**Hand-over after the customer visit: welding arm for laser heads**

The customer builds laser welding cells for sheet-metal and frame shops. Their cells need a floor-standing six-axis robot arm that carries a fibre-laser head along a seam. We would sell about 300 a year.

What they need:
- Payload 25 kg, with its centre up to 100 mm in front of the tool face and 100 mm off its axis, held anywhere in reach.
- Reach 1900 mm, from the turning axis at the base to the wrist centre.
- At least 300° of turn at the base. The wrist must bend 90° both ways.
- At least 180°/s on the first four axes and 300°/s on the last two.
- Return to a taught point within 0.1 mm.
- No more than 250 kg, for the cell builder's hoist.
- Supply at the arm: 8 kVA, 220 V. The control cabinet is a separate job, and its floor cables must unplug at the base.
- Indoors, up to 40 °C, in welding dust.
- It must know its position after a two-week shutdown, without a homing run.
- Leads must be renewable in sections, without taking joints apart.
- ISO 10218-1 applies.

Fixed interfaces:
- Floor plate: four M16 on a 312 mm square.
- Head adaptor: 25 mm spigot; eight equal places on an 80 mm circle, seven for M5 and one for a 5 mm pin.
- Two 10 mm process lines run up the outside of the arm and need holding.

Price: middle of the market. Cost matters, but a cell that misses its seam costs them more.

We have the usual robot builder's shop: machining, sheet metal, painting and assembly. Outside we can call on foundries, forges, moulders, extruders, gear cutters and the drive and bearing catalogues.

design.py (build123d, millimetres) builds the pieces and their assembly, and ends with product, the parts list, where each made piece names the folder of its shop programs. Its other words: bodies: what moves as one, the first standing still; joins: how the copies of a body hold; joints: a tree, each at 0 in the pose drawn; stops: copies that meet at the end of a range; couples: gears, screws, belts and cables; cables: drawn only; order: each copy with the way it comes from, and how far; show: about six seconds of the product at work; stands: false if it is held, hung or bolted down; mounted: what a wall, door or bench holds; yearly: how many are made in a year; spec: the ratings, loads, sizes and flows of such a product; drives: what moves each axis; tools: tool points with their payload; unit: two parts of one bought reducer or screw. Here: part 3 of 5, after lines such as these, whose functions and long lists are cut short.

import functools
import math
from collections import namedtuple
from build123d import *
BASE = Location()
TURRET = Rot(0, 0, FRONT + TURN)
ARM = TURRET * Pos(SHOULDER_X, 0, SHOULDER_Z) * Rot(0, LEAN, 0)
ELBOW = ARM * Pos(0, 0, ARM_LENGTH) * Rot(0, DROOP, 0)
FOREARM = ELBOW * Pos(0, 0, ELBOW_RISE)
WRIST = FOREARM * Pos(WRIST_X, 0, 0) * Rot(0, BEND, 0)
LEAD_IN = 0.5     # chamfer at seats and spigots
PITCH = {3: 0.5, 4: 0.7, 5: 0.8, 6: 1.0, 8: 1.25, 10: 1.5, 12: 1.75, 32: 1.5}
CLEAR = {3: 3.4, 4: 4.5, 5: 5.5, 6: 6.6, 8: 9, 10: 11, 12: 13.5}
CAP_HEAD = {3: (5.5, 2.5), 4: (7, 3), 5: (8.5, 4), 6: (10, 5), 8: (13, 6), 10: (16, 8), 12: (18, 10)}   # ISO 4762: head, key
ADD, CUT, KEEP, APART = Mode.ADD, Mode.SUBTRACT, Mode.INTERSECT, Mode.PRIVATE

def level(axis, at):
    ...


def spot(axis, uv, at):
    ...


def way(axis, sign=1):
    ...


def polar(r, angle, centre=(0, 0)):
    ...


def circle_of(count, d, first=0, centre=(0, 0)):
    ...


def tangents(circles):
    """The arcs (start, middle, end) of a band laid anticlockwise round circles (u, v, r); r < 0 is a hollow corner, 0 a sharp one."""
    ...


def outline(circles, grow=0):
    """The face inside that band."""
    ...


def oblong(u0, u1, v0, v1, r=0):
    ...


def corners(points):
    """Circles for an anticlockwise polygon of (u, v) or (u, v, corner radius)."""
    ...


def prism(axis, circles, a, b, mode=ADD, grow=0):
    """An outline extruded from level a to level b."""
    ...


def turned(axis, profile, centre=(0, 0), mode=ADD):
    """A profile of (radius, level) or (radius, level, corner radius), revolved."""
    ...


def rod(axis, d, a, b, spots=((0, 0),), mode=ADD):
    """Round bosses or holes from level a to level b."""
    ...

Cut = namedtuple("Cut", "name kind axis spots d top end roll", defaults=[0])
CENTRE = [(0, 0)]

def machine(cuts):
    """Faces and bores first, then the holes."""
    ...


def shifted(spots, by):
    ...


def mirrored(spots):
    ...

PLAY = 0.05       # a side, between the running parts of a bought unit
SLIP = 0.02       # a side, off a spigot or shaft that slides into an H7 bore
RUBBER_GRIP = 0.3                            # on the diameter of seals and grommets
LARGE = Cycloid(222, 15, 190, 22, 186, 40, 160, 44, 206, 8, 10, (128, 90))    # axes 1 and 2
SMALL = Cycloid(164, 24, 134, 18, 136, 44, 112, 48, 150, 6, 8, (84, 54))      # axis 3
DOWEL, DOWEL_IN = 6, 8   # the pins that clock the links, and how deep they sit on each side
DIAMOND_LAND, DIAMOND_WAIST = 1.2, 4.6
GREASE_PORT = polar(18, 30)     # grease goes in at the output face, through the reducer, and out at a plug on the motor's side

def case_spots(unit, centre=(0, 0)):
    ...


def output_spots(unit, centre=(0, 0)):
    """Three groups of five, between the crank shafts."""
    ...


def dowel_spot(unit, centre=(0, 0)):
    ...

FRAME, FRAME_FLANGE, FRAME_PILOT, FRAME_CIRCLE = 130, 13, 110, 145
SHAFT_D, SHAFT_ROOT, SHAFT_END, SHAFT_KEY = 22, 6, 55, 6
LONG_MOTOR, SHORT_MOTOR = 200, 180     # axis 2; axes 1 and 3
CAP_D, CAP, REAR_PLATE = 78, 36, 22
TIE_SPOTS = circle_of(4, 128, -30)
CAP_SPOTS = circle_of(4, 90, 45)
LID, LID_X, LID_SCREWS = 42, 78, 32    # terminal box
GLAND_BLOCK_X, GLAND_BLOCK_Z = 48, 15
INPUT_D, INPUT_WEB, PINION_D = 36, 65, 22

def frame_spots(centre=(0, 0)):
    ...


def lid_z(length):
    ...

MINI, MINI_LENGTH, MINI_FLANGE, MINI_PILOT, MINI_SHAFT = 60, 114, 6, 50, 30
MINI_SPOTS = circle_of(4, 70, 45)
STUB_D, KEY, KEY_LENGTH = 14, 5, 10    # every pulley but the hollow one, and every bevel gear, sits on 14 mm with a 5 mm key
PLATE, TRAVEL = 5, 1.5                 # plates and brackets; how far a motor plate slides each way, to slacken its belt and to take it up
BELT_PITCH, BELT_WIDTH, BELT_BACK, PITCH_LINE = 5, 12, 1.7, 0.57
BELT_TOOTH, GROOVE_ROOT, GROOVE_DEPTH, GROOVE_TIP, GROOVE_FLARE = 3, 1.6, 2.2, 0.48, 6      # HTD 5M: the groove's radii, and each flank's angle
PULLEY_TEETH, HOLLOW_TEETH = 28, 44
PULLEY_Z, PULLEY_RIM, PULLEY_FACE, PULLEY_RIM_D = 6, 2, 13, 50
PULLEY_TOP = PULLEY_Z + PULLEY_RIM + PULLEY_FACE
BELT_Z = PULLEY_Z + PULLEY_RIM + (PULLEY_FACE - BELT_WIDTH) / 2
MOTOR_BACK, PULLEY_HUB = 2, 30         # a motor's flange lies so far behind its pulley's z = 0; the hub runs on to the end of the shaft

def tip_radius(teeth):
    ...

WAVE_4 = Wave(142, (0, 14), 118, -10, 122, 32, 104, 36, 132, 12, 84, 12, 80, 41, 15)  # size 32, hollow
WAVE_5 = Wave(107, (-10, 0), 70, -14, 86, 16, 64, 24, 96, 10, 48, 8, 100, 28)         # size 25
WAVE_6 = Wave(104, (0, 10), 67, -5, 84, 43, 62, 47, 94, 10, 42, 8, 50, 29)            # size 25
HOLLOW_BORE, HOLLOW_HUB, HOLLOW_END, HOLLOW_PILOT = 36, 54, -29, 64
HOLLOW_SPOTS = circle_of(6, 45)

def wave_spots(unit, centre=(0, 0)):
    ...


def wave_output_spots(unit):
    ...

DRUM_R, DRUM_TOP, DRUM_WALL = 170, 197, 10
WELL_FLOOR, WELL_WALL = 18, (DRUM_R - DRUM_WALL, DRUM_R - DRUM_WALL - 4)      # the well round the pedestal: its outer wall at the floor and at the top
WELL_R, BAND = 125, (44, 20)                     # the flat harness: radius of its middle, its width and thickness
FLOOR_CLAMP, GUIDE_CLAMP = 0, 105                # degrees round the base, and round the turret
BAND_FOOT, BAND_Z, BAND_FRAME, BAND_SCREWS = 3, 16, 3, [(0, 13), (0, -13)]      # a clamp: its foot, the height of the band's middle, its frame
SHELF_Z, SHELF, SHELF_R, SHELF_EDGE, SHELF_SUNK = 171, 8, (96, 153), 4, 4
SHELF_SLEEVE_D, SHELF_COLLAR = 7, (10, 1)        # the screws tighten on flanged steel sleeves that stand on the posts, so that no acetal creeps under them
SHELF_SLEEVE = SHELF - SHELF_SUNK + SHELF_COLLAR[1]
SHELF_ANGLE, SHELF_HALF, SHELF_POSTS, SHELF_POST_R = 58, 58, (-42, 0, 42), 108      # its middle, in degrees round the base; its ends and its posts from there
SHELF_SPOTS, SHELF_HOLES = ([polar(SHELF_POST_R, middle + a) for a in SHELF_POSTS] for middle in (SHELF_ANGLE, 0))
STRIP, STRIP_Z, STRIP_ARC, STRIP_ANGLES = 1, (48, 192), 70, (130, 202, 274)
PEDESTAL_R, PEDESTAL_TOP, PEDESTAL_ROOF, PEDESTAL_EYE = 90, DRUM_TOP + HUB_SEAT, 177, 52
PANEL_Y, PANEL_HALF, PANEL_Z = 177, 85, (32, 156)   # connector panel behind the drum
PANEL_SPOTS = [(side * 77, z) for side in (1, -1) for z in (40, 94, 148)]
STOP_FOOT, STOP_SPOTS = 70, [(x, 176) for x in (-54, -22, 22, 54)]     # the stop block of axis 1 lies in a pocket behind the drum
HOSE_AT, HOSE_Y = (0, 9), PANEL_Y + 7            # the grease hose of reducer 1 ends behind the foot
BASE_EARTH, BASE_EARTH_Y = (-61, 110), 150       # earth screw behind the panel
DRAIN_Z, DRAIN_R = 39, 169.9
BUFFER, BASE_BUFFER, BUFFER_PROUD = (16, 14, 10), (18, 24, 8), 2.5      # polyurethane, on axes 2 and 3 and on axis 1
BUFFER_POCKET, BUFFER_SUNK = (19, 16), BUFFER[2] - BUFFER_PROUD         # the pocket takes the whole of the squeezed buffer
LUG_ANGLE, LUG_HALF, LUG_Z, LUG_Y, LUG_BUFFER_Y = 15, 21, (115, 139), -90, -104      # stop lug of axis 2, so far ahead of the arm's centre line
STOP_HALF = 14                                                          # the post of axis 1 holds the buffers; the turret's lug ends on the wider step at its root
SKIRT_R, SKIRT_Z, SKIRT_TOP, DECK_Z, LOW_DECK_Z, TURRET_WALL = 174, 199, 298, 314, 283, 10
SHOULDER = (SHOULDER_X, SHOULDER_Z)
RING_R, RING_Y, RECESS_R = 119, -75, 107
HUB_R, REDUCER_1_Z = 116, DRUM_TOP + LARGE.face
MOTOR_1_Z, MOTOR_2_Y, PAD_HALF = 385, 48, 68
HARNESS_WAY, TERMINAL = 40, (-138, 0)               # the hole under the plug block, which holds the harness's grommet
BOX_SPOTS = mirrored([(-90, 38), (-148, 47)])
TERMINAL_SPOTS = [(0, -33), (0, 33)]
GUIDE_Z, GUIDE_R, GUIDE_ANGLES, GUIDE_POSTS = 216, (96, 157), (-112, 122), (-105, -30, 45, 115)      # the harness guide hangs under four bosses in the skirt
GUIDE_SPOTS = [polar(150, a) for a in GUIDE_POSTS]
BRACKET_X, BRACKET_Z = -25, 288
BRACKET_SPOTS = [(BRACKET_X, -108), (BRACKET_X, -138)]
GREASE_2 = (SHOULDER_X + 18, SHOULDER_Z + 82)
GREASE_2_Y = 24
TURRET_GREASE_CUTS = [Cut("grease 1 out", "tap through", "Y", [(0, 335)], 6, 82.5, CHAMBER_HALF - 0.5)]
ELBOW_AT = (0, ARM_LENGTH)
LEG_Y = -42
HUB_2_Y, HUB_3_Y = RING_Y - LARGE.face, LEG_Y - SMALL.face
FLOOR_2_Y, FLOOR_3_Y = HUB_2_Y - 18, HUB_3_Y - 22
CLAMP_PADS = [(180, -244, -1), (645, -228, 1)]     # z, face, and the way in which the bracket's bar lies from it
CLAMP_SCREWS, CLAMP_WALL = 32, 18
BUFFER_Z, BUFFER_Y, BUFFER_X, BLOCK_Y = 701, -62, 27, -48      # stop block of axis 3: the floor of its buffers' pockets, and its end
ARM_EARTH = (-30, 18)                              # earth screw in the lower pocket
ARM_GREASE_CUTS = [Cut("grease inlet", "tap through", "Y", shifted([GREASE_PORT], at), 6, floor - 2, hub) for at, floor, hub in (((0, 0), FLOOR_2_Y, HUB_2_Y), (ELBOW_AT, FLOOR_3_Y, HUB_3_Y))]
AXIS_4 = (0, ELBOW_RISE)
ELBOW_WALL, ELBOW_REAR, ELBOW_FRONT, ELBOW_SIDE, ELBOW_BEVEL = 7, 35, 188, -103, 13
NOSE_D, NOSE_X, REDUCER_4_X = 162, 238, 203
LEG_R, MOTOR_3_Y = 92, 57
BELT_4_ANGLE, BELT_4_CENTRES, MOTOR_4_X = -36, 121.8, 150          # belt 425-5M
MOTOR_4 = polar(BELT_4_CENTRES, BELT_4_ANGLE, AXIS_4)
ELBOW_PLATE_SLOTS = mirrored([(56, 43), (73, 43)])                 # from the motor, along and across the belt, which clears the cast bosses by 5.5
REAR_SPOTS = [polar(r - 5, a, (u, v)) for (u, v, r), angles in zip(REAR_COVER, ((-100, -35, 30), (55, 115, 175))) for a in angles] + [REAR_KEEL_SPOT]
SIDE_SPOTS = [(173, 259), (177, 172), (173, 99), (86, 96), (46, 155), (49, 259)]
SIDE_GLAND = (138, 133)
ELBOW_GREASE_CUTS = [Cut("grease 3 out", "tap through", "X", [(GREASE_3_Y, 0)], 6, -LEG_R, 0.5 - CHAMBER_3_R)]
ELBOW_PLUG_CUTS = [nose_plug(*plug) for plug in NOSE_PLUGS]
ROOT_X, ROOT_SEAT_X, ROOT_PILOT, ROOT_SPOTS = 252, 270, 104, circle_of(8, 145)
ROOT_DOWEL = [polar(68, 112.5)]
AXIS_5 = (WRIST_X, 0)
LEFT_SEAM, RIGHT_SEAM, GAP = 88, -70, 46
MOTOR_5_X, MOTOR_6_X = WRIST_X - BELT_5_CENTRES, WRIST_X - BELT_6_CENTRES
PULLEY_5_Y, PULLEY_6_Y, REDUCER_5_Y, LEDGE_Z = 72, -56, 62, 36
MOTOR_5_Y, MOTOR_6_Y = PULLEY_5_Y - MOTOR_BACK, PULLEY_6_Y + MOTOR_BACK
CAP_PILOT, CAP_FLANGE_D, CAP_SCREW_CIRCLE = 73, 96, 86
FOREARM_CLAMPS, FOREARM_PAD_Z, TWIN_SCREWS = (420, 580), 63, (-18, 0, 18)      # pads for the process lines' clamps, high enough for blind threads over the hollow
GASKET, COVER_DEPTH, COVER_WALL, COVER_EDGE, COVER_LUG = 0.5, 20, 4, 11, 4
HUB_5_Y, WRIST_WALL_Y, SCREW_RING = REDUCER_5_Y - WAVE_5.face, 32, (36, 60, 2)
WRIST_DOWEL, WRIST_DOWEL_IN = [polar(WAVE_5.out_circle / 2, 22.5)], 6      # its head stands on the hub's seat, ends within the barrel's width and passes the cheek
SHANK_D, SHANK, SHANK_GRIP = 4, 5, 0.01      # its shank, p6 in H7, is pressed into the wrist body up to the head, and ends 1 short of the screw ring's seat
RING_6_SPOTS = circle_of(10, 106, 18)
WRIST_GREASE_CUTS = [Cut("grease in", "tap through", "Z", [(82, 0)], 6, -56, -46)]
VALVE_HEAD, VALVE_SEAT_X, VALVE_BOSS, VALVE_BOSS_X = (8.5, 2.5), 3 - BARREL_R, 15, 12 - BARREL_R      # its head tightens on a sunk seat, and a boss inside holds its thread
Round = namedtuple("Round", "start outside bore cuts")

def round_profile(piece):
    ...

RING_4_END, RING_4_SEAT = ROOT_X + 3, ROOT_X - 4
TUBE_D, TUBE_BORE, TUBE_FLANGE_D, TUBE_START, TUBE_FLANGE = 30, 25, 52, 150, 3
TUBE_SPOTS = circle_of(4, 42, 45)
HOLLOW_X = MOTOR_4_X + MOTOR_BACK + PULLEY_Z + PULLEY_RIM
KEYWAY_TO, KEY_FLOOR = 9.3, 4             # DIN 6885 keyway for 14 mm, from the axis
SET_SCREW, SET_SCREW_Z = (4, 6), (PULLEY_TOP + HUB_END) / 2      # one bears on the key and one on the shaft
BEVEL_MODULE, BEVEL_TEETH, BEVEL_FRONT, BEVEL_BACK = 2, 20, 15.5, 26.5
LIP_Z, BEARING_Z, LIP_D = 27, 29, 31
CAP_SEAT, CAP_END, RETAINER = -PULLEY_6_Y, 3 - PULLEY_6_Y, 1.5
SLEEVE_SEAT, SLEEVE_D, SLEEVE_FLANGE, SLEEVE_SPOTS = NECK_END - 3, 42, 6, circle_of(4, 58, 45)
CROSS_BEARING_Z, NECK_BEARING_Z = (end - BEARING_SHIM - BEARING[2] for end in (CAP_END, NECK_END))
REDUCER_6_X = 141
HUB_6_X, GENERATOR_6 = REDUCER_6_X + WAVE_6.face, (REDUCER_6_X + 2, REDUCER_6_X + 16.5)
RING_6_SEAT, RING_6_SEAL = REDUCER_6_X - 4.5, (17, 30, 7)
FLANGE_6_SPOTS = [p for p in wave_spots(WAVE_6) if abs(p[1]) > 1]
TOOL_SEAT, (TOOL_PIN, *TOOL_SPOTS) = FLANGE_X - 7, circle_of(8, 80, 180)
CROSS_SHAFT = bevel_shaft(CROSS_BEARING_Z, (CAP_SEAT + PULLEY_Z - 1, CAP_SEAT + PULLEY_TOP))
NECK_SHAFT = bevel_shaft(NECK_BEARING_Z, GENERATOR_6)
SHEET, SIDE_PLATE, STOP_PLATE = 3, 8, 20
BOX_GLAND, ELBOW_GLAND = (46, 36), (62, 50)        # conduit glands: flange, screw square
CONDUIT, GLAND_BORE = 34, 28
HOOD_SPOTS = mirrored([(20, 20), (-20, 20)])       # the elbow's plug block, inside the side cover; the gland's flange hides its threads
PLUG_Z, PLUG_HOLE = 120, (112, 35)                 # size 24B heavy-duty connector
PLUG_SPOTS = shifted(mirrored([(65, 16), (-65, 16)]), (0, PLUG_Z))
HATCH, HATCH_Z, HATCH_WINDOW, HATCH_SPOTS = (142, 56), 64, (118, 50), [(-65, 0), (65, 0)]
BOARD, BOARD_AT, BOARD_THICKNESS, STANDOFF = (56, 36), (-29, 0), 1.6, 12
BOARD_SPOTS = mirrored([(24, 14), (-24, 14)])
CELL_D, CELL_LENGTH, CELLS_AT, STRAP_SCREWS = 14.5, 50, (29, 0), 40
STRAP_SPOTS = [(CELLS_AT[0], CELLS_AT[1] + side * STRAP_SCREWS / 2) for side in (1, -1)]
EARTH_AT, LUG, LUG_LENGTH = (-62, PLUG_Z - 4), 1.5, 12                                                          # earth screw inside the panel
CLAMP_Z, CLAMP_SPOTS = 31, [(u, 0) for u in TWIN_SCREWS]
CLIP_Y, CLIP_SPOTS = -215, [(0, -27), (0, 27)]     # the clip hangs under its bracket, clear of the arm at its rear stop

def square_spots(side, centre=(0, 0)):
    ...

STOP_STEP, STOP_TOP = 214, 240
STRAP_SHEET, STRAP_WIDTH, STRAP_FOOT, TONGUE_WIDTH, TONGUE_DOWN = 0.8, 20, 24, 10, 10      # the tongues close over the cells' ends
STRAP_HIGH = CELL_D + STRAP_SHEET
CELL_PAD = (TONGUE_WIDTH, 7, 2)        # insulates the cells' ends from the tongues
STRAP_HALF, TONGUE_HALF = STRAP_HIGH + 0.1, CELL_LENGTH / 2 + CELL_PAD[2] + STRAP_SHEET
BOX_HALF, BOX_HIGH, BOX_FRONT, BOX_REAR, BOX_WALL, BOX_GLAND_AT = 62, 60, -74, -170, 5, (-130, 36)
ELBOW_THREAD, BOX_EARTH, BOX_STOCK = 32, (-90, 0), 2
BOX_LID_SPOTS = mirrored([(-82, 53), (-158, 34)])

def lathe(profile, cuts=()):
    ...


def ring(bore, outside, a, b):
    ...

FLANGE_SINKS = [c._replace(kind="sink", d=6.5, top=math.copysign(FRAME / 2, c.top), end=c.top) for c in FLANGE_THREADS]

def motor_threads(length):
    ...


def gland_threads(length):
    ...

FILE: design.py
def make_motor(length):
    half, rear = FRAME / 2, CAP - length
    notches = circle_of(4, 176, 45)
    with BuildPart() as p:
        with BuildSketch(level("Z", -FRAME_FLANGE)):
            RectangleRounded(FRAME - 8, FRAME - 8, 4)
            Circle(half - 1)
            with PolarLocations(half - 4, 4):
                with Locations(*[(0, v) for v in (-33, -28, -23, 23, 28, 33)]):
                    Rectangle(4, 2, mode=CUT)
        extrude(amount=rear + REAR_PLATE + FRAME_FLANGE)
        prism("Z", oblong(1 - half, half - 1, 1 - half, half - 1, 3), rear + REAR_PLATE, rear)
        rod("Z", 50, -FRAME_FLANGE, rear, notches, CUT)
        with BuildSketch():
            RectangleRounded(FRAME - 1, FRAME - 1, 3)
            Circle(82, mode=KEEP)
        extrude(amount=-FRAME_FLANGE)
        turned("Z", [(0, -length), (CAP_D / 2, -length, 3), (CAP_D / 2, rear), (0, rear)])
        turned("Z", [(0, 0), (FRAME_PILOT / 2 - SLIP, 0), (FRAME_PILOT / 2 - SLIP, SHAFT_ROOT - 1.5), (FRAME_PILOT / 2 - LEAD_IN, SHAFT_ROOT - 1), (0, SHAFT_ROOT - 1)])
        prism("Z", [(*at, 6) for at in CAP_SPOTS], rear - 4, rear)
        prism("Z", oblong(20, GLAND_BLOCK_X, -14, 14, 3), 2 - length, rear)
        prism("X", oblong(-LID / 2, LID / 2, lid_z(length) - LID / 2, lid_z(length) + LID / 2, 5), half - 10, LID_X)
        turned("Z", [(0, 6), (12.5 + PLAY, 6), (12.5 + PLAY, -16), (35, -16), (35, rear + 46), (12.5 + PLAY, rear + 46), (12.5 + PLAY, rear + 36), (48, rear + 36), (48, rear + 8),
                     (30, rear + 8), (30, 3 - length), (0, 3 - length)], mode=CUT)      # stator bore, brake and encoder rooms
        turned("Z", [(57, 0), (60.4, 0), (60.4, -2), (57, -2)], mode=CUT)
        rod("Z", CLEAR[8], -FRAME_FLANGE, 0, frame_spots(), CUT)
        machine(motor_threads(length) + gland_threads(length) + FLANGE_SINKS)
    return p.part


ROTOR_THREAD = [Cut("end", "tap", "Z", CENTRE, 6, SHAFT_END, SHAFT_END - 17)]


def make_motor_rotor(length):
    rear, r = CAP - length, SHAFT_D / 2 - SLIP / 2
    with BuildPart() as p:
        turned("Z", [(0, 12 - length), (5, 12 - length), (5, rear + 6), (12.5, rear + 6), (12.5, rear + 46.1), (34.3, rear + 46.1), (34.3, -16.1), (12.5, -16.1), (12.5, SHAFT_ROOT),
                     (r, SHAFT_ROOT), (r, SHAFT_END - 1), (r - 1, SHAFT_END), (0, SHAFT_END)])
        prism("X", [(0, SHAFT_ROOT + 8, SHAFT_KEY / 2 - 0.01), (0, SHAFT_END - 7, SHAFT_KEY / 2 - 0.01)], 5, 13.5)
        machine(ROTOR_THREAD)
    return p.part


def make_motor_brake(length):
    rear = CAP - length
    return lathe([(12.6, rear + 36), (48, rear + 36), (48, rear + 30), (44, rear + 30), (44, rear + 27), (48, rear + 27), (48, rear + 8), (18, rear + 8), (18, rear + 27), (12.6, rear + 27)])


def make_motor_encoder(length):
    return lathe([(0, 3 - length), (30, 3 - length), (30, 6 - length), (24, 6 - length), (24, 26 - length), (5.1, 26 - length), (5.1, 10 - length), (0, 10 - length)])


def make_mini_motor():
    with BuildPart() as p:
        with BuildSketch():
            RectangleRounded(MINI, MINI, 6)
        extrude(amount=-MINI_LENGTH)
        rod("Z", 19, -MINI_FLANGE, -MINI_LENGTH, circle_of(4, 78, 45), CUT)
        rod("Z", MINI_PILOT, 0, 3)
        prism("Y", oblong(-11, 11, -100, -76, 3), MINI / 2 - 1, MINI / 2 + 5)
        turned("Z", [(0, 4), (8 + PLAY, 4), (8 + PLAY, -10), (17, -10), (17, -62), (8 + PLAY, -62), (8 + PLAY, -68), (24, -68), (24, -90), (20, -90), (20, -111), (0, -111)], mode=CUT)
        rod("Z", CLEAR[4], -MINI_FLANGE, 0, MINI_SPOTS, CUT)
    return p.part


STUB_THREAD = [Cut("end", "tap", "Z", CENTRE, 5, PULLEY_TOP - 0.5, PULLEY_TOP - 11.5)]


def stub(profile, end, key, threads=()):
    """A bought shaft that ends in a pulley's seat, with its key."""
    r = STUB_D / 2 - SLIP / 2
    with BuildPart() as p:
        turned("Z", profile + [(r, profile[-1][1]), (r, end - LEAD_IN), (r - LEAD_IN, end), (0, end)])
        prism("X", [(0, end - 1 - key + KEY / 2, KEY / 2 - 0.01), (0, end - 1 - KEY / 2, KEY / 2 - 0.01)], KEY_FLOOR, KEY_FLOOR + KEY)
        machine(threads)
    return p.part


def make_mini_rotor():
    return stub([(0, -104), (4, -104), (4, -89), (8, -89), (8, -61.9), (16.5, -61.9), (16.5, -10.1), (8, -10.1), (8, 3)], MINI_SHAFT, 20)


def make_mini_brake():
    return ring(16.2, 48, -90, -68)


def make_mini_encoder():
    return lathe([(0, -111), (20, -111), (20, -95), (4.1, -95), (4.1, -106), (0, -106)])


def make_gland(thread, across, high, bore):
    with BuildPart() as p:
        turned("Z", [(bore / 2, -8), (thread / 2, -8), (thread / 2, high * 0.4), (across / 2 - 0.3, high * 0.4), (across / 2 - 0.3, high, across / 5), (bore / 2, high)])
        for a, b in ((0, 0.16), (0.28, 0.68)):
            with BuildSketch(level("Z", high * a)):
                RegularPolygon(across / 2, 6, major_radius=False)
                Circle(bore / 2, mode=CUT)
            extrude(amount=high * (b - a))
    return p.part


def carrier_wall(u, gap):
    r = u.hub_d / 2 - SLIP + gap
    return [(r - 4, -u.spigot), (r - 4, 8 - u.spigot - gap), (r + 6, 8 - u.spigot - gap), (r + 6, u.body - 12 + gap), (r, u.body - 12 + gap)]


def make_cycloid_case(u):
    r, seal = u.spigot_d / 2 - SLIP, -10
    return lathe([*carrier_wall(u, PLAY), (u.hub_d / 2 - SLIP + PLAY, u.body), (u.body_d / 2, u.body, 1), (u.body_d / 2, u.flange), (u.flange_d / 2, u.flange, 1), (u.flange_d / 2, 0), (r, 0),
                  (r, seal + 1.7), (r - 2, seal + 1.7), (r - 2, seal - 1.7), (r, seal - 1.7), (r, 1 - u.spigot), (r - 1, -u.spigot)],
                 [Cut("holes", "drill", "Z", case_spots(u), CLEAR[u.screw], u.flange, 0)])


def carrier_threads(u):
    return [Cut("output", "tap", "Z", output_spots(u), u.out_screw, u.face, u.face - 19), Cut("grease port", "tap", "Z", [GREASE_PORT], 6, u.face, u.face - 10)]


def make_cycloid_output(u):
    r, way = u.hub_d / 2 - SLIP, PINION_D / 2 + 0.5
    return lathe([(way, -u.spigot), *carrier_wall(u, 0), (r, u.face - LEAD_IN), (r - LEAD_IN, u.face), (0, u.face), (0, u.face - 5), (way, u.face - 5)],
                 carrier_threads(u) + [Cut("dowel", "ream", "Z", dowel_spot(u), DOWEL, u.face, u.face - DOWEL_IN), Cut("grease way", "drill", "Z", [GREASE_PORT], 4, u.face - 10, -u.spigot)])


def make_input_gear(reach):
    """Reach: from the motor's flange to the reducer's output face."""
    r, end = INPUT_D / 2, reach - 8
    with BuildPart() as p:
        turned("Z", [(SHAFT_D / 2, SHAFT_ROOT), (r, SHAFT_ROOT), (r, INPUT_WEB - 5), (PINION_D / 2, INPUT_WEB + 2), (PINION_D / 2, end), (5.5, end), (5.5, INPUT_WEB), (CLEAR[6] / 2, INPUT_WEB),
                     (CLEAR[6] / 2, SHAFT_END + 2), (SHAFT_D / 2, SHAFT_END + 2)])
        prism("Z", oblong(0, 13.8, -SHAFT_KEY / 2, SHAFT_KEY / 2), SHAFT_ROOT, SHAFT_END, CUT)
        with BuildSketch(level("Z", end)):
            with PolarLocations(PINION_D / 2, 15):
                Ellipse(2.8, 1.4)
        extrude(amount=-16, mode=CUT)
    return p.part


def wave_wall(u, gap):
    r = u.hub_d / 2 - SLIP + gap
    return [(r, u.face - 16 - gap), (r + 4, u.face - 16 - gap), (r + 4, u.body - 2 + gap), (r, u.body - 2 + gap)]


def make_wave_case(u, rear_bore, seam=0):
    """Seam: where the bearing's outer ring meets the circular spline."""
    (a, b), spigot, body = u.flange, u.spigot_d / 2 - SLIP, u.body_d / 2 - SLIP
    inside = [(rear_bore / 2 + PLAY, u.rear), (rear_bore / 2 + PLAY, u.rear + 4), (u.cup_r + PLAY, u.rear + 4), (u.cup_r + PLAY, u.rear + 18), (u.hub_d / 2 - SLIP + PLAY, u.rear + 18), *wave_wall(u, PLAY)]
    vee = [(body, seam + 0.5), (body - 0.5, seam), (body, seam - 0.5)] if seam else []
    outside = [(body, u.body, 0.5), *vee, (body, b), (u.flange_d / 2, b, 0.5), (u.flange_d / 2, a, 0.5), (spigot, a), (spigot, u.rear, 0.5)]
    return lathe(inside + [(u.hub_d / 2 - SLIP + PLAY, u.body)] + outside, [Cut("holes", "drill", "Z", wave_spots(u), CLEAR[5], b, a),
                 Cut("jacking holes", "drill", "Z", circle_of(u.screws, u.circle, u.first + 180 / u.screws), 3.3, b, b - 6)])


def wave_threads(u):
    return [Cut("output", "tap", "Z", wave_output_spots(u), 6, u.face, u.face - 11.5)]


def make_wave_output(u, bore, pilot=0, dowel=()):
    """The flexspline cup on the inner race of the crossed roller bearing."""
    r, floor = u.hub_d / 2 - SLIP, u.face - 16
    nose = [(pilot / 2 - SLIP, u.face), (pilot / 2 - SLIP, u.face + 3, 0.5), (bore / 2, u.face + 3)] if pilot else [(bore / 2, u.face)]
    return lathe([(bore / 2, floor), (u.cup_r - 1, floor), (u.cup_r - 1, u.rear + 5), (u.cup_r, u.rear + 5), (u.cup_r, floor), *wave_wall(u, 0)[1:], (r, u.face, 0.5), *nose],
                 wave_threads(u) + [Cut("dowel", "ream", "Z", [at], DOWEL, u.face, u.face - WRIST_DOWEL_IN) for at in dowel])


HOLLOW_THREADS = [Cut("pulley", "tap", "Z", HOLLOW_SPOTS, 4, HOLLOW_END, HOLLOW_END + 12)]
WAVE_5_STUB = REDUCER_5_Y - PULLEY_5_Y     # the input shaft's z = 0 is its pulley's


def make_wave_generator_4():
    u, hub = WAVE_4, HOLLOW_HUB / 2 - SLIP
    return lathe([(HOLLOW_BORE / 2, HOLLOW_END), (hub, HOLLOW_END, 0.5), (hub, u.rear + 4.1), (u.cup_r - 1 - PLAY, u.rear + 4.1), (u.cup_r - 1 - PLAY, u.rear + 18), (26, u.rear + 18), (26, u.face - 16.1),
                  (22, u.face - 16.1), (22, u.face - 2), (HOLLOW_BORE / 2, u.face - 2)], HOLLOW_THREADS)


def make_wave_generator_5():
    u = WAVE_5
    wall, floor, r = WAVE_5_STUB - u.rear - 4.1, WAVE_5_STUB - u.face + 16.1, u.cup_r - 1 - PLAY
    return stub([(0, floor - 8), (6, floor - 8), (6, floor), (10, floor), (10, wall - 12), (r, wall - 12), (r, wall), (10, wall), (10, PULLEY_Z)], PULLEY_TOP - 0.5, 12, STUB_THREAD)


def make_wave_generator_6():
    (a, b), r = GENERATOR_6, WAVE_6.cup_r - 1 - PLAY
    with BuildPart() as p:
        turned("Z", [(STUB_D / 2, a), (r, a), (r, a + 10), (13, a + 10), (13, b), (STUB_D / 2, b)])
        prism("Z", oblong(0, KEYWAY_TO, -KEY / 2, KEY / 2), a, b, CUT)
    return p.part


def make_bevel_gear():
    pitch, cone, pressure = BEVEL_MODULE * BEVEL_TEETH / 2, math.sqrt(0.5), math.radians(20)
    back, involute = pitch / cone, lambda a: math.tan(a) - a
    flank = []
    for h in (-1.25, -0.8, -0.4, 0, 0.5, 1):       # heights over the pitch circle on the back cone, in modules
        h *= BEVEL_MODULE
        half = (math.pi * BEVEL_MODULE / 4 - 0.06) / back + involute(pressure) - involute(math.acos(min(back * math.cos(pressure) / (back + h), 1)))
        flank.append(((pitch + h * cone) / (pitch - h * cone), math.degrees(half / cone)))
    teeth = [(slope, 360 * k / BEVEL_TEETH + side * a) for k in range(BEVEL_TEETH) for side in (-1, 1) for slope, a in flank[::-side]]
    with BuildPart() as p:
        loft([level("Z", z) * Face(Wire.make_polygon([polar(slope * z, a) for slope, a in teeth])) for z in (BEVEL_FRONT - 4, BEVEL_BACK)], ruled=True)
        turned("Z", [(0, BEVEL_FRONT), (13, BEVEL_FRONT), (17, BEVEL_FRONT - 4), (pitch + 4, pitch - 4), (pitch - 4, pitch + 4), (12, pitch + 4), (12, BEVEL_BACK), (0, BEVEL_BACK)], mode=KEEP)
        rod("Z", STUB_D, BEVEL_FRONT, BEVEL_BACK, mode=CUT)
        prism("Z", oblong(0, KEYWAY_TO, -KEY / 2, KEY / 2), BEVEL_FRONT, BEVEL_BACK, CUT)
    return p.part


def make_belt(centres, teeth):
    wheels = [(0, 0, tip_radius(PULLEY_TEETH)), (centres, 0, tip_radius(teeth))]
    (_, _, a), (b, _, _) = tangents(wheels)
    count = int(math.dist(a, b) / BELT_PITCH)
    row = [(a[0] + (b[0] - a[0]) * k / count, a[1] + (b[1] - a[1]) * k / count + 0.3) for k in range(3, count - 2)]
    with BuildPart() as p:
        with BuildSketch(level("Z", BELT_Z)):
            add(outline(wheels, BELT_BACK))
            add(outline(wheels), mode=CUT)
            with Locations(*mirrored(row)):
                Circle(BELT_TOOTH / 2)
        extrude(amount=BELT_WIDTH)
    return p.part


# ---------------------------------------------------------------- bought: standard parts
@functools.cache
def make_screw(d, length, button=False):
    """ISO 4762, or ISO 7380 with a button head."""
    head, key = CAP_HEAD[d]
    r, high, tip = head / 2, d, 0.6 * PITCH[d]
    top = [(r, 0.9 * d), (0.9 * r, d)]
    if button:
        r, high, key = {3: 5.7, 4: 7.6, 5: 9.5, 6: 10.5}[d] / 2, 0.55 * d, key - (0.5 if d < 5 else 1)
        top = [(r, 0.2 * high), (0.8 * r, 0.68 * high), (0.45 * r, high)]
    with BuildPart() as p:
        turned("Z", [(0, -length), (d / 2 - tip, -length), (d / 2, tip - length), (d / 2, 0), (r, 0), *top, (0, high)])
        with BuildSketch(level("Z", high)):
            RegularPolygon(key / 2, 6, major_radius=False)
        extrude(amount=-0.55 * high, mode=CUT)
    return p.part


def make_bearing_ring(size, outer):
    bore, outside, width = size
    split = bore / 2 + (outside - bore) * 0.16
    race = lambda gap: [(split + gap, 0), (split + gap, 0.3 * width + gap), (split - 1 + gap, 0.3 * width + gap), (split - 1 + gap, 0.7 * width - gap), (split + gap, 0.7 * width - gap), (split + gap, width)]
    if outer:
        inside = race(0.03)
        return lathe([(outside / 2, width, 0.3), (outside / 2, 0, 0.3), (outside / 2 - 2.5, 0), (outside / 2 - 2.5, 0.4), (inside[0][0], 0.4), *inside[1:-1], (inside[0][0], width - 0.4),
                      (outside / 2 - 2.5, width - 0.4), (outside / 2 - 2.5, width)])
    return lathe([(bore / 2, width, 0.3), (bore / 2, 0, 0.3), *race(0)])


def make_lip_seal(shaft, outside, width):
    r, R = shaft / 2, (outside + RUBBER_GRIP) / 2
    return lathe([(R, 0), (R, width), (R - 1.5, width), (R - 1.5, 1.5), (r + 2.5, 1.5), (r + 2.5, width - 1), (r - 0.15, width - 2), (r + 1, 0)])


def make_end_cap(d, width):
    r = (d + RUBBER_GRIP) / 2
    return lathe([(r, 0), (r, width), (0, width), (0, width - 1.2), (r - 1.5, width - 1.2), (r - 1.5, 0)])


def make_grommet(hole, length, leads):
    """Its collar lies on z = 0; leads: the diameter and place of each that it grips. It is slit to go round them"""
    r = (hole + RUBBER_GRIP) / 2
    with BuildPart() as p:
        turned("Z", [(0, -length), (r, -length, 1), (r, 0), (r + 3, 0), (r + 3, 2), (0, 2)])
        for d, at in leads:
            rod("Z", d, -length, 2, [at], CUT)
    return p.part


GREASE_PLUG, PLUG_SUNK = 8, 0.5


def make_set_screw(d, length):
    """ISO 4026; as a grease plug it is set with thread sealant."""
    with BuildPart() as p:
        turned("Z", [(0, -length), (0.4 * d, -length), (d / 2, 0.1 * d - length), (d / 2, 0), (0, 0)])
        with BuildSketch():
            RegularPolygon(d / 4, 6, major_radius=False)
        extrude(amount=-d / 2, mode=CUT)
    return p.part


def make_relief_valve():
    r, high = VALVE_HEAD[0] / 2, VALVE_HEAD[1]
    with BuildPart() as p:
        turned("Z", [(0, -GREASE_PLUG), (2.4, -GREASE_PLUG), (3, 0.6 - GREASE_PLUG), (3, 0), (r, 0), (r, high, 0.4), (0, high)])
        with BuildSketch(level("Z", high)):
            RegularPolygon(1.5, 6, major_radius=False)
        extrude(amount=-3, mode=CUT)
        rod("Z", 1.5, high, -GREASE_PLUG, mode=CUT)
    return p.part


def make_shelf_sleeve():
    bore, r, collar, under = CLEAR[5] / 2, SHELF_SLEEVE_D / 2, SHELF_COLLAR[0] / 2, SHELF_SLEEVE - SHELF_COLLAR[1]
    return lathe([(bore, 0), (r, 0, 0.2), (r, under), (collar, under), (collar, SHELF_SLEEVE), (bore, SHELF_SLEEVE)])


def make_earth_lug():
    with BuildPart() as p:
        prism("Z", [(0, 0, 4), (0, LUG_LENGTH - 2, 2)], 0, LUG)
        rod("Y", 4, 6, LUG_LENGTH, [(0, 2)])
        rod("Z", CLEAR[4], 0, LUG, mode=CUT)
    return p.part


def make_o_ring(bore):
    with BuildPart() as p:
        Torus(bore / 2 + O_CORD / 2, O_CORD / 2)
    return p.part


def make_key():
    with BuildPart() as p:
        prism("X", [(0, KEY / 2, KEY / 2), (0, KEY_LENGTH - KEY / 2, KEY / 2)], KEY_FLOOR, KEY_FLOOR + KEY)
    return p.part


def make_dowel(length):
    return lathe(round_profile(Round(0, [(DOWEL, length)], [], [])))


def make_wrist_dowel():
    """A head that slides into the reducer, and a thinner shank; the head's flat underside is the shoulder that it stops on."""
    head, shank, end = (DOWEL - SLIP) / 2, (SHANK_D + SHANK_GRIP) / 2, WRIST_DOWEL_IN + SHANK
    return lathe([(0, 0), (head - LEAD_IN, 0), (head, LEAD_IN), (head, WRIST_DOWEL_IN), (shank, WRIST_DOWEL_IN), (shank, end - LEAD_IN), (shank - LEAD_IN, end), (0, end)])


def make_diamond_pin():
    """A round shank for the reducer, and a head that is ground away to two lands, on +x and -x."""
    r, land, waist = DOWEL / 2, DIAMOND_LAND / 2, DIAMOND_WAIST / 2
    with BuildPart() as p:
        turned("Z", round_profile(Round(0, [(DOWEL, DOWEL_IN), (DOWEL - 2 * SLIP, 2 * DOWEL_IN)], [], [])))
        with BuildSketch(level("Z", DOWEL_IN)):
            Circle(DOWEL)
            Polygon((r, -land), (r, land), (0, waist), (-r, land), (-r, -land), (0, -waist), align=None, mode=CUT)
        extrude(amount=DOWEL_IN, mode=CUT)
    return p.part


def make_conduit_gland(flange, screws):
    with BuildPart() as p:
        prism("Z", oblong(-flange / 2, flange / 2, -flange / 2, flange / 2, 5), 0, GLAND_FLANGE)
        turned("Z", [(0, GLAND_FLANGE), (20, GLAND_FLANGE), (20, 14), (21.5, 14), (21.5, GLAND_LENGTH, 3), (0, GLAND_LENGTH)])
        rod("Z", 4, 16, GLAND_LENGTH, circle_of(12, 45, 15), CUT)
        turned("Z", [(0, 0), (GLAND_BORE / 2, 0), (GLAND_BORE / 2, 10), (CONDUIT / 2 + 0.2, 10), (CONDUIT / 2 + 0.2, GLAND_LENGTH), (0, GLAND_LENGTH)], mode=CUT)
        rod("Z", CLEAR[4], 0, GLAND_FLANGE, square_spots(screws), CUT)
    return p.part


def make_gland_half():
    with BuildPart() as p:
        add(make_conduit_gland(*BOX_GLAND))
        split(bisect_by=Plane.XZ)
    return p.part


def make_harness_clamp():
    (wide, high), frame = (v / 2 for v in BAND), BAND_FRAME
    with BuildPart() as p:
        prism("Z", oblong(-18, 18, -19, 19, 4), 0, BAND_FOOT)
        prism("Y", oblong(-wide - frame, wide + frame, BAND_FOOT, BAND_Z + high + frame + 1, 2), -5, 5)
        prism("Y", oblong(-wide, wide, BAND_Z - high, BAND_Z + high, 1), -5, 5, CUT)
        rod("Z", CLEAR[4], 0, BAND_FOOT, BAND_SCREWS, CUT)
    return p.part


def make_glide_strip():
    """As it lies on the well's wall."""
    (low, high), glue = WELL_WALL, 0.05
    wall = [(low + (high - low) * (z - WELL_FLOOR) / (DRUM_TOP - WELL_FLOOR) - glue, z) for z in STRIP_Z]
    with BuildPart() as p:
        with BuildSketch(Plane.XZ):
            Polygon(*wall, *[(r - STRIP, z) for r, z in wall[::-1]], align=None)
        revolve(axis=Axis.Z, revolution_arc=STRIP_ARC)
    return p.part


O_CORD, GLAND_FLANGE, GLAND_LENGTH, CLIP_FOOT, CLAMP_HIGH, PLUG_FLANGE = 2.5, 4, 32, 4, 20, 4
CLIP_HIGH, RELIEF_FRAME = CONDUIT / 2 + 3, 30
ELBOW_COLLAR, ELBOW_R, ELBOW_NUT = 5, 22, 20
ELBOW_MOUTH = Pos(0, -ELBOW_R, ELBOW_COLLAR) * Rot(45, 0, 0) * Pos(0, ELBOW_R, 0)


def make_conduit_elbow():
    """It turns the conduit down by 45 degrees, under the arm's sweep."""
    bore, outside = ELBOW_THREAD / 2 - 3, CONDUIT / 2 + 1
    with BuildPart(mode=APART) as nut:
        turned("Z", [(bore, 0), (21.5, 0), (21.5, ELBOW_NUT, 3), (CONDUIT / 2 + 0.2, ELBOW_NUT), (CONDUIT / 2 + 0.2, 4), (bore, 4)])
        rod("Z", 4, 6, ELBOW_NUT, circle_of(12, 45, 15), CUT)
    with BuildPart() as p:
        turned("Z", [(bore, -8), (ELBOW_THREAD / 2, -8), (ELBOW_THREAD / 2, 0), (20, 0), (20, ELBOW_COLLAR), (bore, ELBOW_COLLAR)])
        with BuildSketch(level("Z", ELBOW_COLLAR)):
            Circle(outside)
            Circle(bore, mode=CUT)
        revolve(axis=Axis((0, -ELBOW_R, ELBOW_COLLAR), (1, 0, 0)), revolution_arc=45)
        add(ELBOW_MOUTH * nut.part)
    return p.part


def make_conduit_clip():
    with BuildPart() as p:
        prism("Z", oblong(-10, 10, -34, 34, 4), 0, CLIP_FOOT)
        rod("X", 2 * CLIP_HIGH + 0.6, -10, 10, [(0, CLIP_HIGH + 0.5)])
        rod("X", CONDUIT, -10, 10, [(0, CLIP_HIGH + 0.5)], CUT)
        rod("Z", CLEAR[4], 0, CLIP_FOOT, CLIP_SPOTS, CUT)
    return p.part


HOLDER_HIGH = 31.5      # to the conduit's middle
HOLDER_THREADS = [Cut("insert", "tap", "Z", CENTRE, 6, 0, 10)]


def make_conduit_holder():
    """It grips the end of a conduit inside the lower arm"""
    with BuildPart() as p:
        prism("Y", oblong(-22, 22, 0, HOLDER_HIGH + CLIP_HIGH, 2), -10, 10)
        rod("Y", CONDUIT, -10, 10, [(0, HOLDER_HIGH)], CUT)
        machine(HOLDER_THREADS)
    return p.part


def make_line_clamp():
    with BuildPart() as p:
        prism("Z", oblong(-25, 25, -12, 12, 4), 0, CLAMP_HIGH)
        rod("Y", 10, -12, 12, [(side * 9, CLAMP_HIGH / 2) for side in (1, -1)], CUT)
        rod("Z", CLEAR[5], 0, CLAMP_HIGH, CLAMP_SPOTS, CUT)
    return p.part


def make_connector():
    half, wide = PLUG_HOLE[0] / 2 - 0.5, PLUG_HOLE[1] / 2 - 1
    with BuildPart() as p:
        prism("Z", oblong(-70, 70, -21.5, 21.5, 4), 0, PLUG_FLANGE)
        prism("Z", oblong(-60, 60, -21, 21, 4), PLUG_FLANGE, 29)
        prism("Z", oblong(1 - half, half - 1, -17, 17, 2), 14, 29, CUT)
        prism("Z", oblong(1 - half, half - 1, -wide, wide, 2), 0, -RELIEF_FRAME)
        prism("Z", oblong(5 - half, half - 5, -17, 17), -18, 4 - RELIEF_FRAME, CUT)
        prism("Z", oblong(2.5 - half, 2, -12.5, 12.5, 2), -18, -RELIEF_FRAME, CUT)
        for x, d, across, along in ((-40, 4, 2, 2), (-24, 4, 2, 2), (-8, 4, 2, 2), (8, 1.6, 2, 6), (24, 1.6, 2, 6), (40, 1, 3, 9)):      # the six modules
            rod("Z", d, 14, 24, [(x + 14 * (u + 0.5) / across - 7, 28 * (v + 0.5) / along - 14) for u in range(across) for v in range(along)])
        rod("Y", 8, 21, 25, [(side * 43, 18) for side in (1, -1)])
        rod("Y", 8, -21, -25, [(side * 43, 18) for side in (1, -1)])
        rod("Z", CLEAR[4], 0, PLUG_FLANGE, shifted(PLUG_SPOTS, (0, -PLUG_Z)), CUT)
    return p.part


# Diameter and place, in their round bundle, of the leads of motors 1 and 2 (power, then encoder) and of those of motors 3 to 6, thickest first
TURRET_LEADS = [(12, (6.2, -3)), (12, (-6.2, -3)), (6, (3.5, 8)), (6, (-3.5, 8))]
ARM_LEADS = list(zip((10, 7, 7, 7, 6, 5, 5, 5), [(0, 0), *[polar(9.2, 180 * k / 3.5) for k in (0, 1, -1, 2, -2, 3, -3)]]))
# All twelve in the deck's grommet: the two layers of the flat harness, each from the inside outward
DECK_LAYERS = [[(5, (14.5, -4)), (12, (6.5, -10)), (10, (0, 0)), (12, (-6.5, -10)), (5, (-14.5, -4))],
               [(6, (14.5, 3)), (7, (8, 6)), (6, (7.5, 13.5)), (7, (0, 9.5)), (6, (-7.5, 13.5)), (7, (-8, 6)), (5, (-14.5, 3))]]
# Each face of a plug block takes two power plugs and two encoder plugs: those of motors 1 and 2, or those of motor 3 and of motors 4 to 6
POWER_PLUG, ENCODER_PLUG, PLUG_IN, PLUG_OUT = (16, 24), (16, 9), 10, 14
POWER_SPOTS, ENCODER_SPOTS = ([(u, v) for u in (-8.5, 8.5)] for v in (-5, 12.5))
SOCKETS, TERMINAL_FOOT, TERMINAL_HALF = 19, 5, 14      # half the side of such a face; the box's block: its foot, and half its thickness
HOOD_FLANGE, HOOD, HOOD_ROOM = 3, 30, 16               # the elbow's block: its flange, its height, and the room in which the leads fan out
TERMINAL_HEAD = (BOX_GLAND_AT[0] - TERMINAL[0], BOX_GLAND_AT[1])


def plug_outline(size, at=(0, 0)):
    """One corner is rounder than the others: the key."""
    wide, high = (v / 2 for v in size)
    return corners([(at[0] + u * wide, at[1] + v * high, r) for u, v, r in ((-1, -1, 3), (1, -1, 3), (1, 1, 5), (-1, 1, 3))])


def make_plug(size):
    with BuildPart() as p:
        prism("Z", plug_outline(size), -PLUG_IN, PLUG_OUT)
    return p.part


def sockets(face):
    rooms = [prism("Z", plug_outline(size, at), -PLUG_IN, 0, APART, 0.05) for size, spots in ((POWER_PLUG, POWER_SPOTS), (ENCODER_PLUG, ENCODER_SPOTS)) for at in spots]
    add([face * room for room in rooms], mode=CUT)


def terminal_face(side):
    return Location(Plane(spot("Y", TERMINAL_HEAD, side * TERMINAL_HALF), (-side, 0, 0), (0, side, 0)))


def make_plug_block():
    """It stands on the grommet's collar. The harness's angled sockets come up through the deck one by one and latch into it; the plugs lie in line with the box's two glands."""
    x, z = TERMINAL_HEAD
    with BuildPart() as p:
        prism("Z", [(*at, 7) for at in TERMINAL_SPOTS], 0, TERMINAL_FOOT)
        rod("Z", HARNESS_WAY + 7, 0, 2, mode=CUT)
        rod("Z", HARNESS_WAY + 4, 2, 14)
        prism("Z", oblong(x - SOCKETS, x + SOCKETS, -TERMINAL_HALF, TERMINAL_HALF, 2), 8, z + SOCKETS)
        for side in (1, -1):
            sockets(terminal_face(side))
        rod("Z", CLEAR[4], 0, TERMINAL_FOOT, TERMINAL_SPOTS, CUT)
    return p.part


def make_elbow_plug_block():
    """The arm's leads end in it, behind the gland, and it comes off with the side cover."""
    with BuildPart() as p:
        prism("Z", [(*HOOD_SPOTS[k], 3.5) for k in (3, 1, 0, 2)], 0, HOOD_FLANGE)
        prism("Z", oblong(-SOCKETS, SOCKETS, -SOCKETS, SOCKETS, 5), 0, HOOD)
        rod("Z", GLAND_BORE + 4, 0, HOOD_ROOM, mode=CUT)
        sockets(Pos(0, 0, HOOD))
        rod("Z", CLEAR[3], 0, HOOD_FLANGE, HOOD_SPOTS, CUT)
    return p.part


def make_pad(wide, high, thick):
    with BuildPart() as p:
        prism("Z", oblong(-wide / 2, wide / 2, -high / 2, high / 2, 2), 0, thick)
    return p.part


# ---------------------------------------------------------------- where the units sit
def seat(frame, axis, uv, at, sign, angle=0):
    """A place on a face at that level, with its z along the axis (sign) and its x turned by angle from the face's first coordinate."""
    return frame * Location(Plane(spot(axis, uv, at), spot(axis, polar(1, angle), 0), way(axis, sign)))


def up(place, z):
    return place * Pos(0, 0, z)


MOTOR_AT = {1: seat(TURRET, "Z", (0, 0), MOTOR_1_Z, -1, 90), 2: seat(TURRET, "Y", SHOULDER, MOTOR_2_Y, -1, -90), 3: seat(ELBOW, "Y", (0, 0), MOTOR_3_Y, -1),
            4: seat(ELBOW, "X", MOTOR_4, MOTOR_4_X, 1, BELT_4_ANGLE + 180), 5: seat(FOREARM, "Y", (MOTOR_5_X, 0), MOTOR_5_Y, 1), 6: seat(FOREARM, "Y", (MOTOR_6_X, 0), MOTOR_6_Y, -1)}
MOTOR_LENGTH = {1: SHORT_MOTOR, 2: LONG_MOTOR, 3: SHORT_MOTOR}
MOTOR_BODY = {1: "turret", 2: "turret", 3: "elbow", 4: "elbow", 5: "forearm", 6: "forearm"}
CASE_AT = {1: seat(TURRET, "Z", (0, 0), REDUCER_1_Z, -1), 2: seat(TURRET, "Y", SHOULDER, RING_Y, -1), 3: seat(ELBOW, "Y", (0, 0), LEG_Y, -1),
           4: seat(ELBOW, "X", AXIS_4, REDUCER_4_X, 1), 5: seat(FOREARM, "Y", AXIS_5, REDUCER_5_Y, -1), 6: seat(WRIST, "X", (0, 0), REDUCER_6_X, 1)}

OUTPUT_AT = {1: seat(BASE, "Z", (0, 0), REDUCER_1_Z, -1, 180), 2: seat(ARM, "Y", (0, 0), RING_Y, -1), 3: seat(ARM, "Y", ELBOW_AT, LEG_Y, -1),
             4: CASE_AT[4], 5: seat(WRIST, "Y", (0, 0), REDUCER_5_Y, -1), 6: CASE_AT[6]}
CYCLOID = {1: LARGE, 2: LARGE, 3: SMALL}
REACH = {1: MOTOR_1_Z - DRUM_TOP, 2: MOTOR_2_Y - HUB_2_Y, 3: MOTOR_3_Y - HUB_3_Y}
ALONG_4, ALONG_6 = seat(FOREARM, "X", (0, 0), 0, 1), seat(WRIST, "X", (0, 0), 0, 1)
NECK_AT = seat(WRIST, "X", (0, 0), 0, 1, 180)
CROSS_AT = seat(WRIST, "Y", (0, 0), 0, -1, 180 / BEVEL_TEETH)
CHEEK_AT = seat(FOREARM, "Y", AXIS_5, 0, -1)
INPUT_5_AT = seat(FOREARM, "Y", AXIS_5, PULLEY_5_Y, 1)
BELT_AT = {k: up(MOTOR_AT[k], MOTOR_BACK) for k in (4, 5, 6)}
SET_SCREW_AT = [seat(at, axis, (0, SET_SCREW_Z), r + SET_SCREW[1], 1) for at in BELT_AT.values() for axis, r in (("X", KEY_FLOOR + KEY), ("Y", STUB_D / 2 - SLIP / 2))]
PULLEY_AT = [INPUT_5_AT, up(CROSS_AT, CAP_SEAT)]
PULLEY_BODY = ["input 5", "cross shaft"]
BEARING_AT = [up(CROSS_AT, BEARING_Z), up(CROSS_AT, CROSS_BEARING_Z), up(NECK_AT, BEARING_Z), up(NECK_AT, NECK_BEARING_Z)]
KEY_AT = [up(at, z) for at, shaft in ((CROSS_AT, CROSS_SHAFT), (NECK_AT, NECK_SHAFT)) for z in (shaft.start, shaft.outside[-1][1] - KEY_LENGTH)]
WASHER, SEAL_WASHER = 3, 1      # an end washer is thick and hardened, as it spans its hub's bore
WASHER_AT = [up(CROSS_AT, BEVEL_FRONT) * Rot(180, 0, 0), up(NECK_AT, BEVEL_FRONT) * Rot(180, 0, 0), up(NECK_AT, GENERATOR_6[1])]
COVER_AT = [FOREARM * Pos(0, LEFT_SEAM + GASKET, 0), FOREARM * Pos(0, RIGHT_SEAM - GASKET, 0) * Rot(180, 0, 0)]
PANEL_AT = seat(BASE, "Y", (0, 0), PANEL_Y + PLATE, -1)          # its z points into the base
PLUG_AT = seat(BASE, "Y", (0, PLUG_Z), PANEL_Y + PLATE, 1)
HATCH_AT = PANEL_AT * Pos(0, HATCH_Z, -PLATE)
BOARD_PLACE = HATCH_AT * Pos(*BOARD_AT, STANDOFF)
STRAP_AT = seat(HATCH_AT, "Z", CELLS_AT, PLATE, 1, -90)          # the cells lie level
CELL_PAD_AT = [seat(STRAP_AT, "Y", (0, STRAP_HIGH - TONGUE_DOWN + CELL_PAD[1] / 2), side * (TONGUE_HALF - STRAP_SHEET), -side) for side in (1, -1)]
BOX_AT = up(TURRET, DECK_Z)
TERMINAL_AT = BOX_AT * Pos(*TERMINAL, 0)
LID_AT = up(BOX_AT, BOX_HIGH + GASKET)
SIDE_AT = seat(ELBOW, "Y", (0, 0), ELBOW_SIDE, -1)
BOX_ELBOW_AT, BOX_GLAND_PLACE = (seat(BOX_AT, "Y", BOX_GLAND_AT, side * BOX_HALF, side) for side in (-1, 1))
ELBOW_GLAND_AT = SIDE_AT * Pos(*SIDE_GLAND, SIDE_PLATE)
HOOD_AT = seat(ELBOW, "Y", SIDE_GLAND, ELBOW_SIDE, 1, 180)
SOCKETS_AT = [TERMINAL_AT * terminal_face(1), TERMINAL_AT * terminal_face(-1), up(HOOD_AT, HOOD)]      # toward motors 1 and 2, toward the arm, and in the elbow
POWER_PLUG_AT, ENCODER_PLUG_AT = ([face * Pos(*at) for face in SOCKETS_AT for at in spots] for spots in (POWER_SPOTS, ENCODER_SPOTS))
GUIDE_AT, SHELF_AT = up(TURRET, GUIDE_Z - SHEET), up(BASE, SHELF_Z) * Rot(0, 0, SHELF_ANGLE)
BAND_CLAMP_AT = [seat(BASE, "Z", polar(WELL_R, FLOOR_CLAMP), WELL_FLOOR, 1, FLOOR_CLAMP), seat(GUIDE_AT, "Z", polar(WELL_R, GUIDE_CLAMP), 0, -1, GUIDE_CLAMP)]
STRIP_AT = [BASE * Rot(0, 0, a) for a in STRIP_ANGLES]
SCREW_RING_AT = seat(WRIST, "Y", (0, 0), WRIST_WALL_Y, -1)
CLAMP_AT = [seat(ARM, "Y", (0, z), y, -1, 90 - 90 * side) for z, y, side in CLAMP_PADS]
FOREARM_CLAMP_AT = [seat(FOREARM, "Z", (x, 0), FOREARM_PAD_Z, 1, 90) for x in FOREARM_CLAMPS]
HOLDER_AT = [seat(ARM, "Y", (0, z), y + CLAMP_WALL, 1) for z, y, _ in CLAMP_PADS]
EARTH_POINTS = {"panel": ("base", PANEL_AT * Pos(*EARTH_AT, PLATE)), "base": ("base", seat(BASE, "Y", BASE_EARTH, BASE_EARTH_Y, 1, 180)),
                "box": ("turret", BOX_AT * Pos(*BOX_EARTH, BOX_WALL)), "arm": ("arm", seat(ARM, "Y", ARM_EARTH, FLOOR_2_Y, -1))}
HOSE_FITTING_AT, HOSE_UNION_AT = OUTPUT_AT[1] * Pos(*GREASE_PORT, LARGE.face), seat(BASE, "Y", HOSE_AT, HOSE_Y, 1)
GREASE_PLUG_AT = [up(seat(frame, c.axis, c.spots[0], c.top, c.top - c.end), -PLUG_SUNK)
                  for frame, cuts in ((TURRET, TURRET_GREASE_CUTS), (ARM, ARM_GREASE_CUTS), (ELBOW, ELBOW_GREASE_CUTS), (WRIST, WRIST_GREASE_CUTS)) for c in cuts]
VALVE_AT = seat(WRIST, "X", (0, 0), VALVE_SEAT_X, -1)
WRIST_LEADS = [(7, (-4, -4)), (5, (-4, 4)), (7, (4, -4)), (5, (4, 4))]      # in the cable tube: power and encoder of motor 5, then of motor 6
CLIP_AT = seat(TURRET, "Z", (BRACKET_X, CLIP_Y), BRACKET_Z, -1)
POWER_AT = {k: seat(MOTOR_AT[k], "X", (0, lid_z(n)), LID_X, 1) for k, n in MOTOR_LENGTH.items()}
SIGNAL_AT = {k: seat(MOTOR_AT[k], "X", (0, GLAND_BLOCK_Z - n), GLAND_BLOCK_X, 1) for k, n in MOTOR_LENGTH.items()}
DIAMOND_PIN_AT = [OUTPUT_AT[k] * Pos(*dowel_spot(u)[0], u.face - DOWEL_IN) for k, u in CYCLOID.items()]
ROOT_DOWEL_AT, WRIST_DOWEL_AT = ALONG_4 * Pos(*ROOT_DOWEL[0], ROOT_X - DOWEL_IN), OUTPUT_AT[5] * Pos(*WRIST_DOWEL[0], WAVE_5.face - WRIST_DOWEL_IN)
BASE_BUFFER_AT = [seat(BASE, "X", (PANEL_Y + STOP_PLATE / 2, STOP_TOP - 1 - BASE_BUFFER[1] / 2), side * STOP_HALF, side) for side in (1, -1)]
BUFFER_AT = ([seat(ARM * Rot(0, LUG_ANGLE, 0), "X", (LUG_BUFFER_Y, sum(LUG_Z) / 2), side * (LUG_HALF - BUFFER_SUNK), side) for side in (-1, 1)]
             + [seat(ARM, "X", (BUFFER_Y, BUFFER_Z), side * BUFFER_X, side) for side in (1, -1)])

# ---------------------------------------------------------------- screws
Fixing = namedtuple("Fixing", "body size places washers")     # size: thread, length, and whether the head is a button
# A screw that clamps less than its diameter of metal stretches too little to stay tight: it has a ribbed conical washer, no wider than its head
LOCK_WASHER = {4: (4.3, 7, 0.5, 0.1), 5: (5.3, 9, 0.6, 0.2)}      # bore, outside, thickness when pressed flat, grams


def fixing(body, size, frame, spots, at, sign=1, axis="Z", lock=False):
    seats = [seat(frame, axis, p, at, sign) for p in spots]
    return Fixing(body, (*size, False)[:3], [up(place, LOCK_WASHER[size[0]][2]) for place in seats] if lock else seats, seats if lock else [])


FIXINGS = {
    "front drain": fixing("base", (6, 8, True), BASE, [(0, DRAIN_Z)], -DRAIN_R, -1, "Y"),
    "side drain": fixing("base", (6, 8, True), BASE, [(0, DRAIN_Z)], -DRAIN_R, -1, "X"),
    "stop": fixing("base", (12, 40), BASE, STOP_SPOTS, PANEL_Y + STOP_PLATE, 1, "Y"),
    "panel": fixing("base", (5, 12), PANEL_AT, PANEL_SPOTS, 0, -1),
    "connector": fixing("base", (4, 8), PANEL_AT, PLUG_SPOTS, -PLUG_FLANGE, -1),
    "board": fixing("base", (3, 6, True), BOARD_PLACE, BOARD_SPOTS, BOARD_THICKNESS),
    "strap": fixing("base", (3, 5, True), HATCH_AT, STRAP_SPOTS, PLATE + STRAP_SHEET),
    **{f"earth {name}": fixing(body, (4, 6, True), at, CENTRE, LUG) for name, (body, at) in EARTH_POINTS.items()},
    "case 1": fixing("turret", (8, 30), CASE_AT[1], case_spots(LARGE), LARGE.flange),
    "case 2": fixing("turret", (8, 30), CASE_AT[2], case_spots(LARGE), LARGE.flange),
    "floor clamp": fixing("base", (4, 10, True), BAND_CLAMP_AT[0], BAND_SCREWS, BAND_FOOT),
    "shelf": fixing("base", (5, 12, True), SHELF_AT, SHELF_HOLES, SHELF_SLEEVE),
    "guide": fixing("turret", (5, 12, True), GUIDE_AT, GUIDE_SPOTS, 0, -1, lock=True),
    "guide clamp": fixing("turret", (4, 6, True), BAND_CLAMP_AT[1], BAND_SCREWS, BAND_FOOT),
    "case 3": fixing("elbow", (6, 40), CASE_AT[3], case_spots(SMALL), SMALL.flange),
    "output 1": fixing("base", (10, 35), BASE, output_spots(LARGE), PEDESTAL_ROOF, -1),
    "output 2": fixing("arm", (10, 35), ARM, output_spots(LARGE), FLOOR_2_Y, -1, "Y"),
    "output 3": fixing("arm", (8, 35), ARM, output_spots(SMALL, ELBOW_AT), FLOOR_3_Y, -1, "Y"),
    "grease 2": fixing("turret", (6, 8, True), TURRET, [GREASE_2], GREASE_2_Y, 1, "Y"),
    "box": fixing("turret", (5, 12), BOX_AT, BOX_SPOTS, BOX_WALL),
    "box lid": fixing("turret", (4, 10, True), LID_AT, BOX_LID_SPOTS, SHEET, lock=True),
    "box gland": fixing("turret", (4, 10, True), BOX_GLAND_PLACE, square_spots(BOX_GLAND[1]), GLAND_FLANGE),
    "plug block": fixing("turret", (4, 12), TERMINAL_AT, TERMINAL_SPOTS, TERMINAL_FOOT),
    "bracket": fixing("turret", (6, 12), TURRET, BRACKET_SPOTS, BRACKET_Z + PLATE),
    "clip": fixing("turret", (4, 8), CLIP_AT, CLIP_SPOTS, CLIP_FOOT),
    "case 4": fixing("elbow", (5, 25), CASE_AT[4], wave_spots(WAVE_4), WAVE_4.flange[1]),
    "hollow pulley": fixing("input 4", (4, 25), ALONG_4, HOLLOW_SPOTS, HOLLOW_X, -1),
    "plate 4": fixing("elbow", (5, 20), MOTOR_AT[4], ELBOW_PLATE_SLOTS, 0, -1),
    "rear cover": fixing("elbow", (4, 10, True), ELBOW, REAR_SPOTS, ELBOW_REAR - SHEET, -1, "X", lock=True),
    "side cover": fixing("elbow", (4, 12), SIDE_AT, SIDE_SPOTS, SIDE_PLATE - 3),
    "elbow gland": fixing("elbow", (4, 10, True), ELBOW_GLAND_AT, square_spots(ELBOW_GLAND[1]), GLAND_FLANGE),
    "elbow plug block": fixing("elbow", (3, 10, True), HOOD_AT, HOOD_SPOTS, HOOD_FLANGE),
    "output 4": fixing("forearm", (6, 20), ALONG_4, wave_output_spots(WAVE_4), RING_4_SEAT),
    "cable tube": fixing("forearm", (4, 10), ALONG_4, TUBE_SPOTS, RING_4_END + TUBE_FLANGE, lock=True),
    "root": fixing("forearm", (8, 30), ALONG_4, ROOT_SPOTS, ROOT_SEAT_X),
    "case 5": fixing("forearm", (5, 20), CASE_AT[5], wave_spots(WAVE_5), WAVE_5.flange[0], -1),
    "output 5": fixing("wrist", (6, 18), SCREW_RING_AT, wave_output_spots(WAVE_5), SCREW_RING[2]),
    "support cap": fixing("forearm", (4, 12), CHEEK_AT, circle_of(6, CAP_SCREW_CIRCLE), CAP_END + RETAINER),
    "sleeve": fixing("wrist", (4, 12), ALONG_6, SLEEVE_SPOTS, SLEEVE_SEAT - SLEEVE_FLANGE, -1),
    "wrist ring": fixing("wrist", (4, 20), ALONG_6, RING_6_SPOTS, RING_6_SEAT),
    "case 6": fixing("wrist", (5, 20), CASE_AT[6], FLANGE_6_SPOTS, WAVE_6.flange[1]),
    "tool disc": fixing("flange", (6, 16), ALONG_6, wave_output_spots(WAVE_6), TOOL_SEAT),
    **{f"nose plug {k}": fixing("elbow", (6, 8, True), ELBOW * Rot(c.roll, 0, 0), c.spots, c.top) for k, c in enumerate(ELBOW_PLUG_CUTS, 1)},
    **{f"motor {k}": fixing(MOTOR_BODY[k], (8, 30), MOTOR_AT[k], frame_spots(), -FRAME_FLANGE, -1) for k in MOTOR_LENGTH},
    **{f"ties {k}": fixing(MOTOR_BODY[k], (6, 12), MOTOR_AT[k], TIE_SPOTS, CAP - n, -1) for k, n in MOTOR_LENGTH.items()},
    **{f"cap {k}": fixing(MOTOR_BODY[k], (4, 8), MOTOR_AT[k], CAP_SPOTS, CAP - n - 4, -1) for k, n in MOTOR_LENGTH.items()},
    **{f"lid {k}": fixing(MOTOR_BODY[k], (3, 6, True), POWER_AT[k], square_spots(LID_SCREWS), 0) for k in MOTOR_LENGTH},
